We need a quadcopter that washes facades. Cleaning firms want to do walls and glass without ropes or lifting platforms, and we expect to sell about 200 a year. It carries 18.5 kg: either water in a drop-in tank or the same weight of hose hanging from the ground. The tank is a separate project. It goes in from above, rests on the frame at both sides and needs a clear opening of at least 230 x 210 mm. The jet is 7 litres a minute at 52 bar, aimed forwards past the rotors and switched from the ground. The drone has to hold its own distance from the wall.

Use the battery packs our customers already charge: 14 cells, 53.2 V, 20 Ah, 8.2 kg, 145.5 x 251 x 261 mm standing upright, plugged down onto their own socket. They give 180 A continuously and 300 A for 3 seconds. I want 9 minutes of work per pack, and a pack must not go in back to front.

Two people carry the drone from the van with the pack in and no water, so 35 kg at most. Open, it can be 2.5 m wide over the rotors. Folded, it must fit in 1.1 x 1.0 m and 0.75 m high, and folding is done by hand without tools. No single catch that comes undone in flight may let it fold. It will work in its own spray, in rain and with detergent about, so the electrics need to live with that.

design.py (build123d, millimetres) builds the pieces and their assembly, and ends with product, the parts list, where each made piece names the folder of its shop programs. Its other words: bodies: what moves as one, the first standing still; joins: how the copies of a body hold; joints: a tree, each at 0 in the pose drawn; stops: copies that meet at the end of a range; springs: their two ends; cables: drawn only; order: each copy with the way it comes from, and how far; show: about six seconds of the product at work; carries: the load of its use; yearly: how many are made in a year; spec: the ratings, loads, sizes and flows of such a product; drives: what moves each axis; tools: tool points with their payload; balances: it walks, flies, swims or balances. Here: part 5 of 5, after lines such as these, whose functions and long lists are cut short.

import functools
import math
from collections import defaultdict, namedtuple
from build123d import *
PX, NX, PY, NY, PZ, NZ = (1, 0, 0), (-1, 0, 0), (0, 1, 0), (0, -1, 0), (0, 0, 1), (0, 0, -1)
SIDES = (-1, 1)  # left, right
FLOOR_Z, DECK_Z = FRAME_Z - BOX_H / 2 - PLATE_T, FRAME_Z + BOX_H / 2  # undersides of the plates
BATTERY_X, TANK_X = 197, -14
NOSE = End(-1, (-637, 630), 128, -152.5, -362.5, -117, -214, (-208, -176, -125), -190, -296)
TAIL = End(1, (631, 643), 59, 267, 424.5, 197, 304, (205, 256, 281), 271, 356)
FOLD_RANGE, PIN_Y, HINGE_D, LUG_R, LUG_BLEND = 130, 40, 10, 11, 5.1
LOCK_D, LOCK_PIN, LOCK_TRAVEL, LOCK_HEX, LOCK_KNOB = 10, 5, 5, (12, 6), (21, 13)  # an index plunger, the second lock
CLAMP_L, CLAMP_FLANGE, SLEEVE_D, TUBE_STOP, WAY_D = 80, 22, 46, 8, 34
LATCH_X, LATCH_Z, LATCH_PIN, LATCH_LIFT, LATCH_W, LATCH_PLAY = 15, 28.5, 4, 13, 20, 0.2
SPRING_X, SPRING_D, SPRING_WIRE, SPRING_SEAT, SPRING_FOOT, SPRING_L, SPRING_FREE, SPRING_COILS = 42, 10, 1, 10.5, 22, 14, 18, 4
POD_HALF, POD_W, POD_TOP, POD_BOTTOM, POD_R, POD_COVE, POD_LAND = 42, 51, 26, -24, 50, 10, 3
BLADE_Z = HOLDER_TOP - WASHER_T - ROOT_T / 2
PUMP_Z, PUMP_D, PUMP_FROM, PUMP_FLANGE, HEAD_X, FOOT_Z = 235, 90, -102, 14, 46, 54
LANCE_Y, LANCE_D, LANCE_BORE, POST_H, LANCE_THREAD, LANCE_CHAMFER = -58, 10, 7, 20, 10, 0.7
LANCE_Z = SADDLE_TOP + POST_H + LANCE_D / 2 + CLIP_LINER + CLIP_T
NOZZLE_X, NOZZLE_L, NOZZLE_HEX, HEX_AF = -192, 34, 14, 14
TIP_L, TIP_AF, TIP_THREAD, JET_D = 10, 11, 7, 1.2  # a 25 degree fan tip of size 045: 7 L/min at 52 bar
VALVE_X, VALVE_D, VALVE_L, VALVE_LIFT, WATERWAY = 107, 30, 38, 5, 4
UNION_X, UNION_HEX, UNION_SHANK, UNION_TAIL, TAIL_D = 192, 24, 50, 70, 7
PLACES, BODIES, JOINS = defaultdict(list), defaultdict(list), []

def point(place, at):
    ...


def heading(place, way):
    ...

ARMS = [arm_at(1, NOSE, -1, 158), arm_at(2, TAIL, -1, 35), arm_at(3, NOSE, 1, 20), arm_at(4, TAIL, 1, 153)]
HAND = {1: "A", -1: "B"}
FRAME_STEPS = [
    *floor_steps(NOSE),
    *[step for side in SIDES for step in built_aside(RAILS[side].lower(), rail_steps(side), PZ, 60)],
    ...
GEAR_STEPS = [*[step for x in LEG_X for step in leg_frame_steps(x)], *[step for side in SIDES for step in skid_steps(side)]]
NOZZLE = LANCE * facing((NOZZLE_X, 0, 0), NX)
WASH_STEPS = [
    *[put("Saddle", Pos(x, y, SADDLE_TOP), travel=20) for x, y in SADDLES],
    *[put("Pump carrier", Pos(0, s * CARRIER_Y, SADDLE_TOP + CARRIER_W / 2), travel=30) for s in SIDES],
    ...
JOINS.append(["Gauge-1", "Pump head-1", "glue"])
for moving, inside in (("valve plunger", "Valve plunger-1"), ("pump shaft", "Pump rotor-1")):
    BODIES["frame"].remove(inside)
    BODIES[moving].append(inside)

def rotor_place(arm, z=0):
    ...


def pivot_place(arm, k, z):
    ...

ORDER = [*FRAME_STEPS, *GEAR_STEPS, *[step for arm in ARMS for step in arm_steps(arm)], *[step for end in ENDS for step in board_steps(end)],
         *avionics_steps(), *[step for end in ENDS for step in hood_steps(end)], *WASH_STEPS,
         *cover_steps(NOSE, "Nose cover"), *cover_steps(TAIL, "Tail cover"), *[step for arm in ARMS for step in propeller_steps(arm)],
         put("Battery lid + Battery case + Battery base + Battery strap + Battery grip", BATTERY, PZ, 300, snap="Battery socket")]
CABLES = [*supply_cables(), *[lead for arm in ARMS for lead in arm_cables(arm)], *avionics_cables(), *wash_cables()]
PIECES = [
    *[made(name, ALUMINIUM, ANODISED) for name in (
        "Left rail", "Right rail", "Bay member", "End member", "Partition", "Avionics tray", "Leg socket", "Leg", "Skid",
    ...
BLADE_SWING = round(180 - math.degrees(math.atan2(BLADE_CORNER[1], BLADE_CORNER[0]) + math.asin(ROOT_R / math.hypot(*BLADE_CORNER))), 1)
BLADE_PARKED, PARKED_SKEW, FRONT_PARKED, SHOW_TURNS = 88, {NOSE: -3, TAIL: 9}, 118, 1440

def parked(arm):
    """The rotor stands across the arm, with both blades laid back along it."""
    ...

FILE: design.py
def arm_joints(arm):
    n = arm.number
    return [
        {"name": f"fold {n}", "type": "hinge", "on": "frame", "moves": f"arm {n}", "at": point(arm.fold, (0, arm.hand * PIN_Y, 0)), "axis": [0, 0, arm.hand], "range": [0, FOLD_RANGE],
         "after": {f"latch {n}": LATCH_LIFT, f"lock {n}": LOCK_TRAVEL, **parked(arm)}, "holds_by": [f"Latch lever-{n}", socket_of(arm)]},
        {"name": f"latch {n}", "type": "hinge", "on": f"arm {n}", "moves": f"latch {n}", "at": point(arm.fold, (LATCH_X, 0, LATCH_Z)), "axis": heading(arm.fold, PY), "range": [0, LATCH_LIFT]},
        {"name": f"lock {n}", "type": "slide", "on": f"arm {n}", "moves": f"lock {n}", "at": point(arm.fold, (CLAMP_FLANGE, arm.hand * PIN_Y, 0)), "axis": heading(arm.fold, PX),
         "range": [0, LOCK_TRAVEL], "holds_by": [f"Lock pin-{n}", f"Lock body-{n}"]},
        {"name": f"rotor {n}", "type": "hinge", "on": f"arm {n}", "moves": f"rotor {n}", "at": point(rotor_place(arm), (0, 0, 0)), "axis": [0, 0, arm.spin]},
        *[{"name": f"blade {n}{'ab'[k]}", "type": "hinge", "on": f"rotor {n}", "moves": f"blade {n}{'ab'[k]}", "at": point(pivot_place(arm, k, BLADE_Z), (0, 0, 0)), "axis": [0, 0, 1],
           "range": [-BLADE_SWING, BLADE_SWING], "holds_by": [f"Blade washer-{4 * n + 2 * k - 2}", blade_of(arm, k)]} for k in (0, 1)]]


def socket_of(arm, piece="Arm socket"):
    return f"{piece} {HAND[arm.hand]}-{1 + (arm.number > 2)}"


def blade_of(arm, k):
    return BODIES[f"blade {arm.number}{'ab'[k]}"][-1]


def arm_stops(arm):
    n, clamp = arm.number, socket_of(arm, "Fold clamp")
    return [*[{"joint": f"fold {n}", "at": at, "between": [clamp, socket_of(arm)]} for at in (0, FOLD_RANGE)],
            *[{"joint": f"latch {n}", "at": at, "between": [f"Latch lever-{n}", clamp]} for at in (0, LATCH_LIFT)],
            *[{"joint": f"lock {n}", "at": at, "between": [f"Lock pin-{n}", f"Lock body-{n}"]} for at in (0, LOCK_TRAVEL)],
            *[{"joint": f"blade {n}{'ab'[k]}", "at": s * BLADE_SWING, "between": [blade_of(arm, k), f"Blade holder-{n}"]} for k in (0, 1) for s in SIDES]]


def each_arm(joint, value):
    return {f"{joint} {arm.number}": value(arm) for arm in ARMS}


product = {
    "name": "Facade washing quadcopter",
    "yearly": 200,
    "pieces": {name: entry for piece in PIECES for name, entry in piece.items()},
    "bodies": dict(BODIES),
    "joins": JOINS,
    "joints": [*[joint for arm in ARMS for joint in arm_joints(arm)],
               {"name": "pump", "type": "hinge", "on": "frame", "moves": "pump shaft", "at": [0, 0, PUMP_Z], "axis": [1, 0, 0]},
               {"name": "valve", "type": "slide", "on": "frame", "moves": "valve plunger", "at": [VALVE_X, LANCE_Y, LANCE_Z], "axis": [0, 0, 1], "range": [0, VALVE_LIFT]}],
    "stops": [*[stop for arm in ARMS for stop in arm_stops(arm)], *[{"joint": "valve", "at": at, "between": ["Valve plunger-1", "Valve body-1"]} for at in (0, VALVE_LIFT)]],
    "springs": [{"copy": f"Latch spring-{arm.number}", "from": [f"arm {arm.number}", point(arm.fold, (SPRING_X, 0, SPRING_FOOT))],
                 "to": [f"latch {arm.number}", point(arm.fold, (SPRING_X, 0, SPRING_FOOT + SPRING_L))]} for arm in ARMS],
    "drives": [*[{"joint": f"rotor {arm.number}", "by": [f"Stator stack-{arm.number}", f"Magnet ring-{arm.number}"], "rated": 6, "peak": 8.6, "speed": 24000} for arm in ARMS],
               {"joint": "pump", "by": ["Pump motor-1", "Pump rotor-1"], "rated": 2.8, "peak": 3.8, "speed": 18000},
               {"joint": "valve", "by": ["Valve body-1", "Valve plunger-1"], "rated": 10, "peak": 15, "speed": 250}],
    "tools": [{"on": "Left rail-1", "at": [TANK_X, 0, DECK_Z], "payload_kg": 18.5}],  # a full tank, which sits on both rails between the guide blocks
    "balances": True,  # it flies
    "carries": [{"on": ["Left rail-1", "Right rail-1"], "newtons": 185}],
    # 53.2 V rail (60.2 V full; 180 A, 300 A for 3 s): battery with its own switch and protection, blade socket, 6 AWG pair, 250 A terminals on the tail board;
    #   a jacketed 8 AWG pair in the right rail feeds the nose board. Hovering and washing take 155 A, or 175 A at 47 V.
    # Current limit: the pack reports current, charge and temperature on the CAN bus. Above 180 A the flight controller stops the pump; it holds the four rotors together
    #   under 300 A, and after 3 s under 180 A (1.2 times the laden weight), so that the pack's protection never acts. It also corrects the compass for that current.
    # Rotors (34 A hovering, 76 A peak each): XT90 and a signal plug on the nearer board, one sheathed harness of twisted 12 AWG pair and CAN through the fold,
    #   speed controller in the pod, three phases. No brake or encoder.
    # Lamps (12 V, 0.2 A): from each speed controller. Pump (19 A, 21 A at 47 V): XT60 and a 30 A ceramic fuse that breaks 10 kA on the nose board, 14 AWG pair.
    # 12 V and 5 V rails (3 A each): XT30 and a 5 A ceramic fuse on the nose board, power module, four cores (12 V, 5 V, ground, volts) to the flight controller;
    #   from there radio receiver (5 V) with two aerials, satellite receiver (5 V) and radar (12 V).
    # Valve (12 V, 0.5 A), flow meter (5 V) and the pump's speed signal: a lead each from its own port on the flight controller.
    # CAN bus: flight controller, nose board, left rail, tail board, battery, and from the boards to each speed controller. A lead of several cores is drawn as one
    # Stop: the transmitter's cut-off stops all controllers; the battery's button takes the rail away.
    #   On a lost radio link, or with a tenth of the charge left, the flight controller shuts the jet, lands and stops the rotors.
    "cables": CABLES,
    "order": ORDER,
    "show": [{"light": True, "seconds": 0.3},
             {"move": {"valve": VALVE_LIFT}, "seconds": 0.2},
             {"move": {"pump": SHOW_TURNS, **each_arm("rotor", lambda arm: SHOW_TURNS + parked(arm)[f"rotor {arm.number}"])}, "seconds": 2.6, "steady": True},
             {"move": {"valve": 0, **each_arm("lock", lambda arm: LOCK_TRAVEL), **each_arm("latch", lambda arm: LATCH_LIFT),
                       **{joint: at for arm in ARMS for joint, at in parked(arm).items() if joint.startswith("blade")}}, "seconds": 0.8},
             *[{"move": {f"fold {arm.number}": at for arm in ARMS if arm.end is end}, "seconds": 0.7} for end, at in ((TAIL, FOLD_RANGE), (NOSE, FRONT_PARKED), (NOSE, 0), (TAIL, 0))],
             {"move": {**each_arm("latch", lambda arm: 0), **each_arm("lock", lambda arm: 0), **{f"blade {arm.number}{k}": 0 for arm in ARMS for k in "ab"}}, "seconds": 0.6}],
    "spec": {"grams": 30400,
             "volts": 53.2, "watts": 5900, "run_hours": 0.15,
             "loads": [*[{"on": f"Motor pod-{arm.number}", "newtons": 216, "way": [0, 0, 1], "at": point(arm.pod, (0, 0, POD_TOP))} for arm in ARMS], {"in": "Front lance-1", "bar": 52}],
             "flows": [{"of": "water", "bar": 52, "in": [UNION_X + UNION_TAIL - 2, LANCE_Y, LANCE_Z], "out": point(NOZZLE, (0, 0, NOZZLE_L + TIP_L - 2.7)),
                        "open": {"valve": VALVE_LIFT}, "shut": {"valve": 0}, "bore": JET_D}]}}
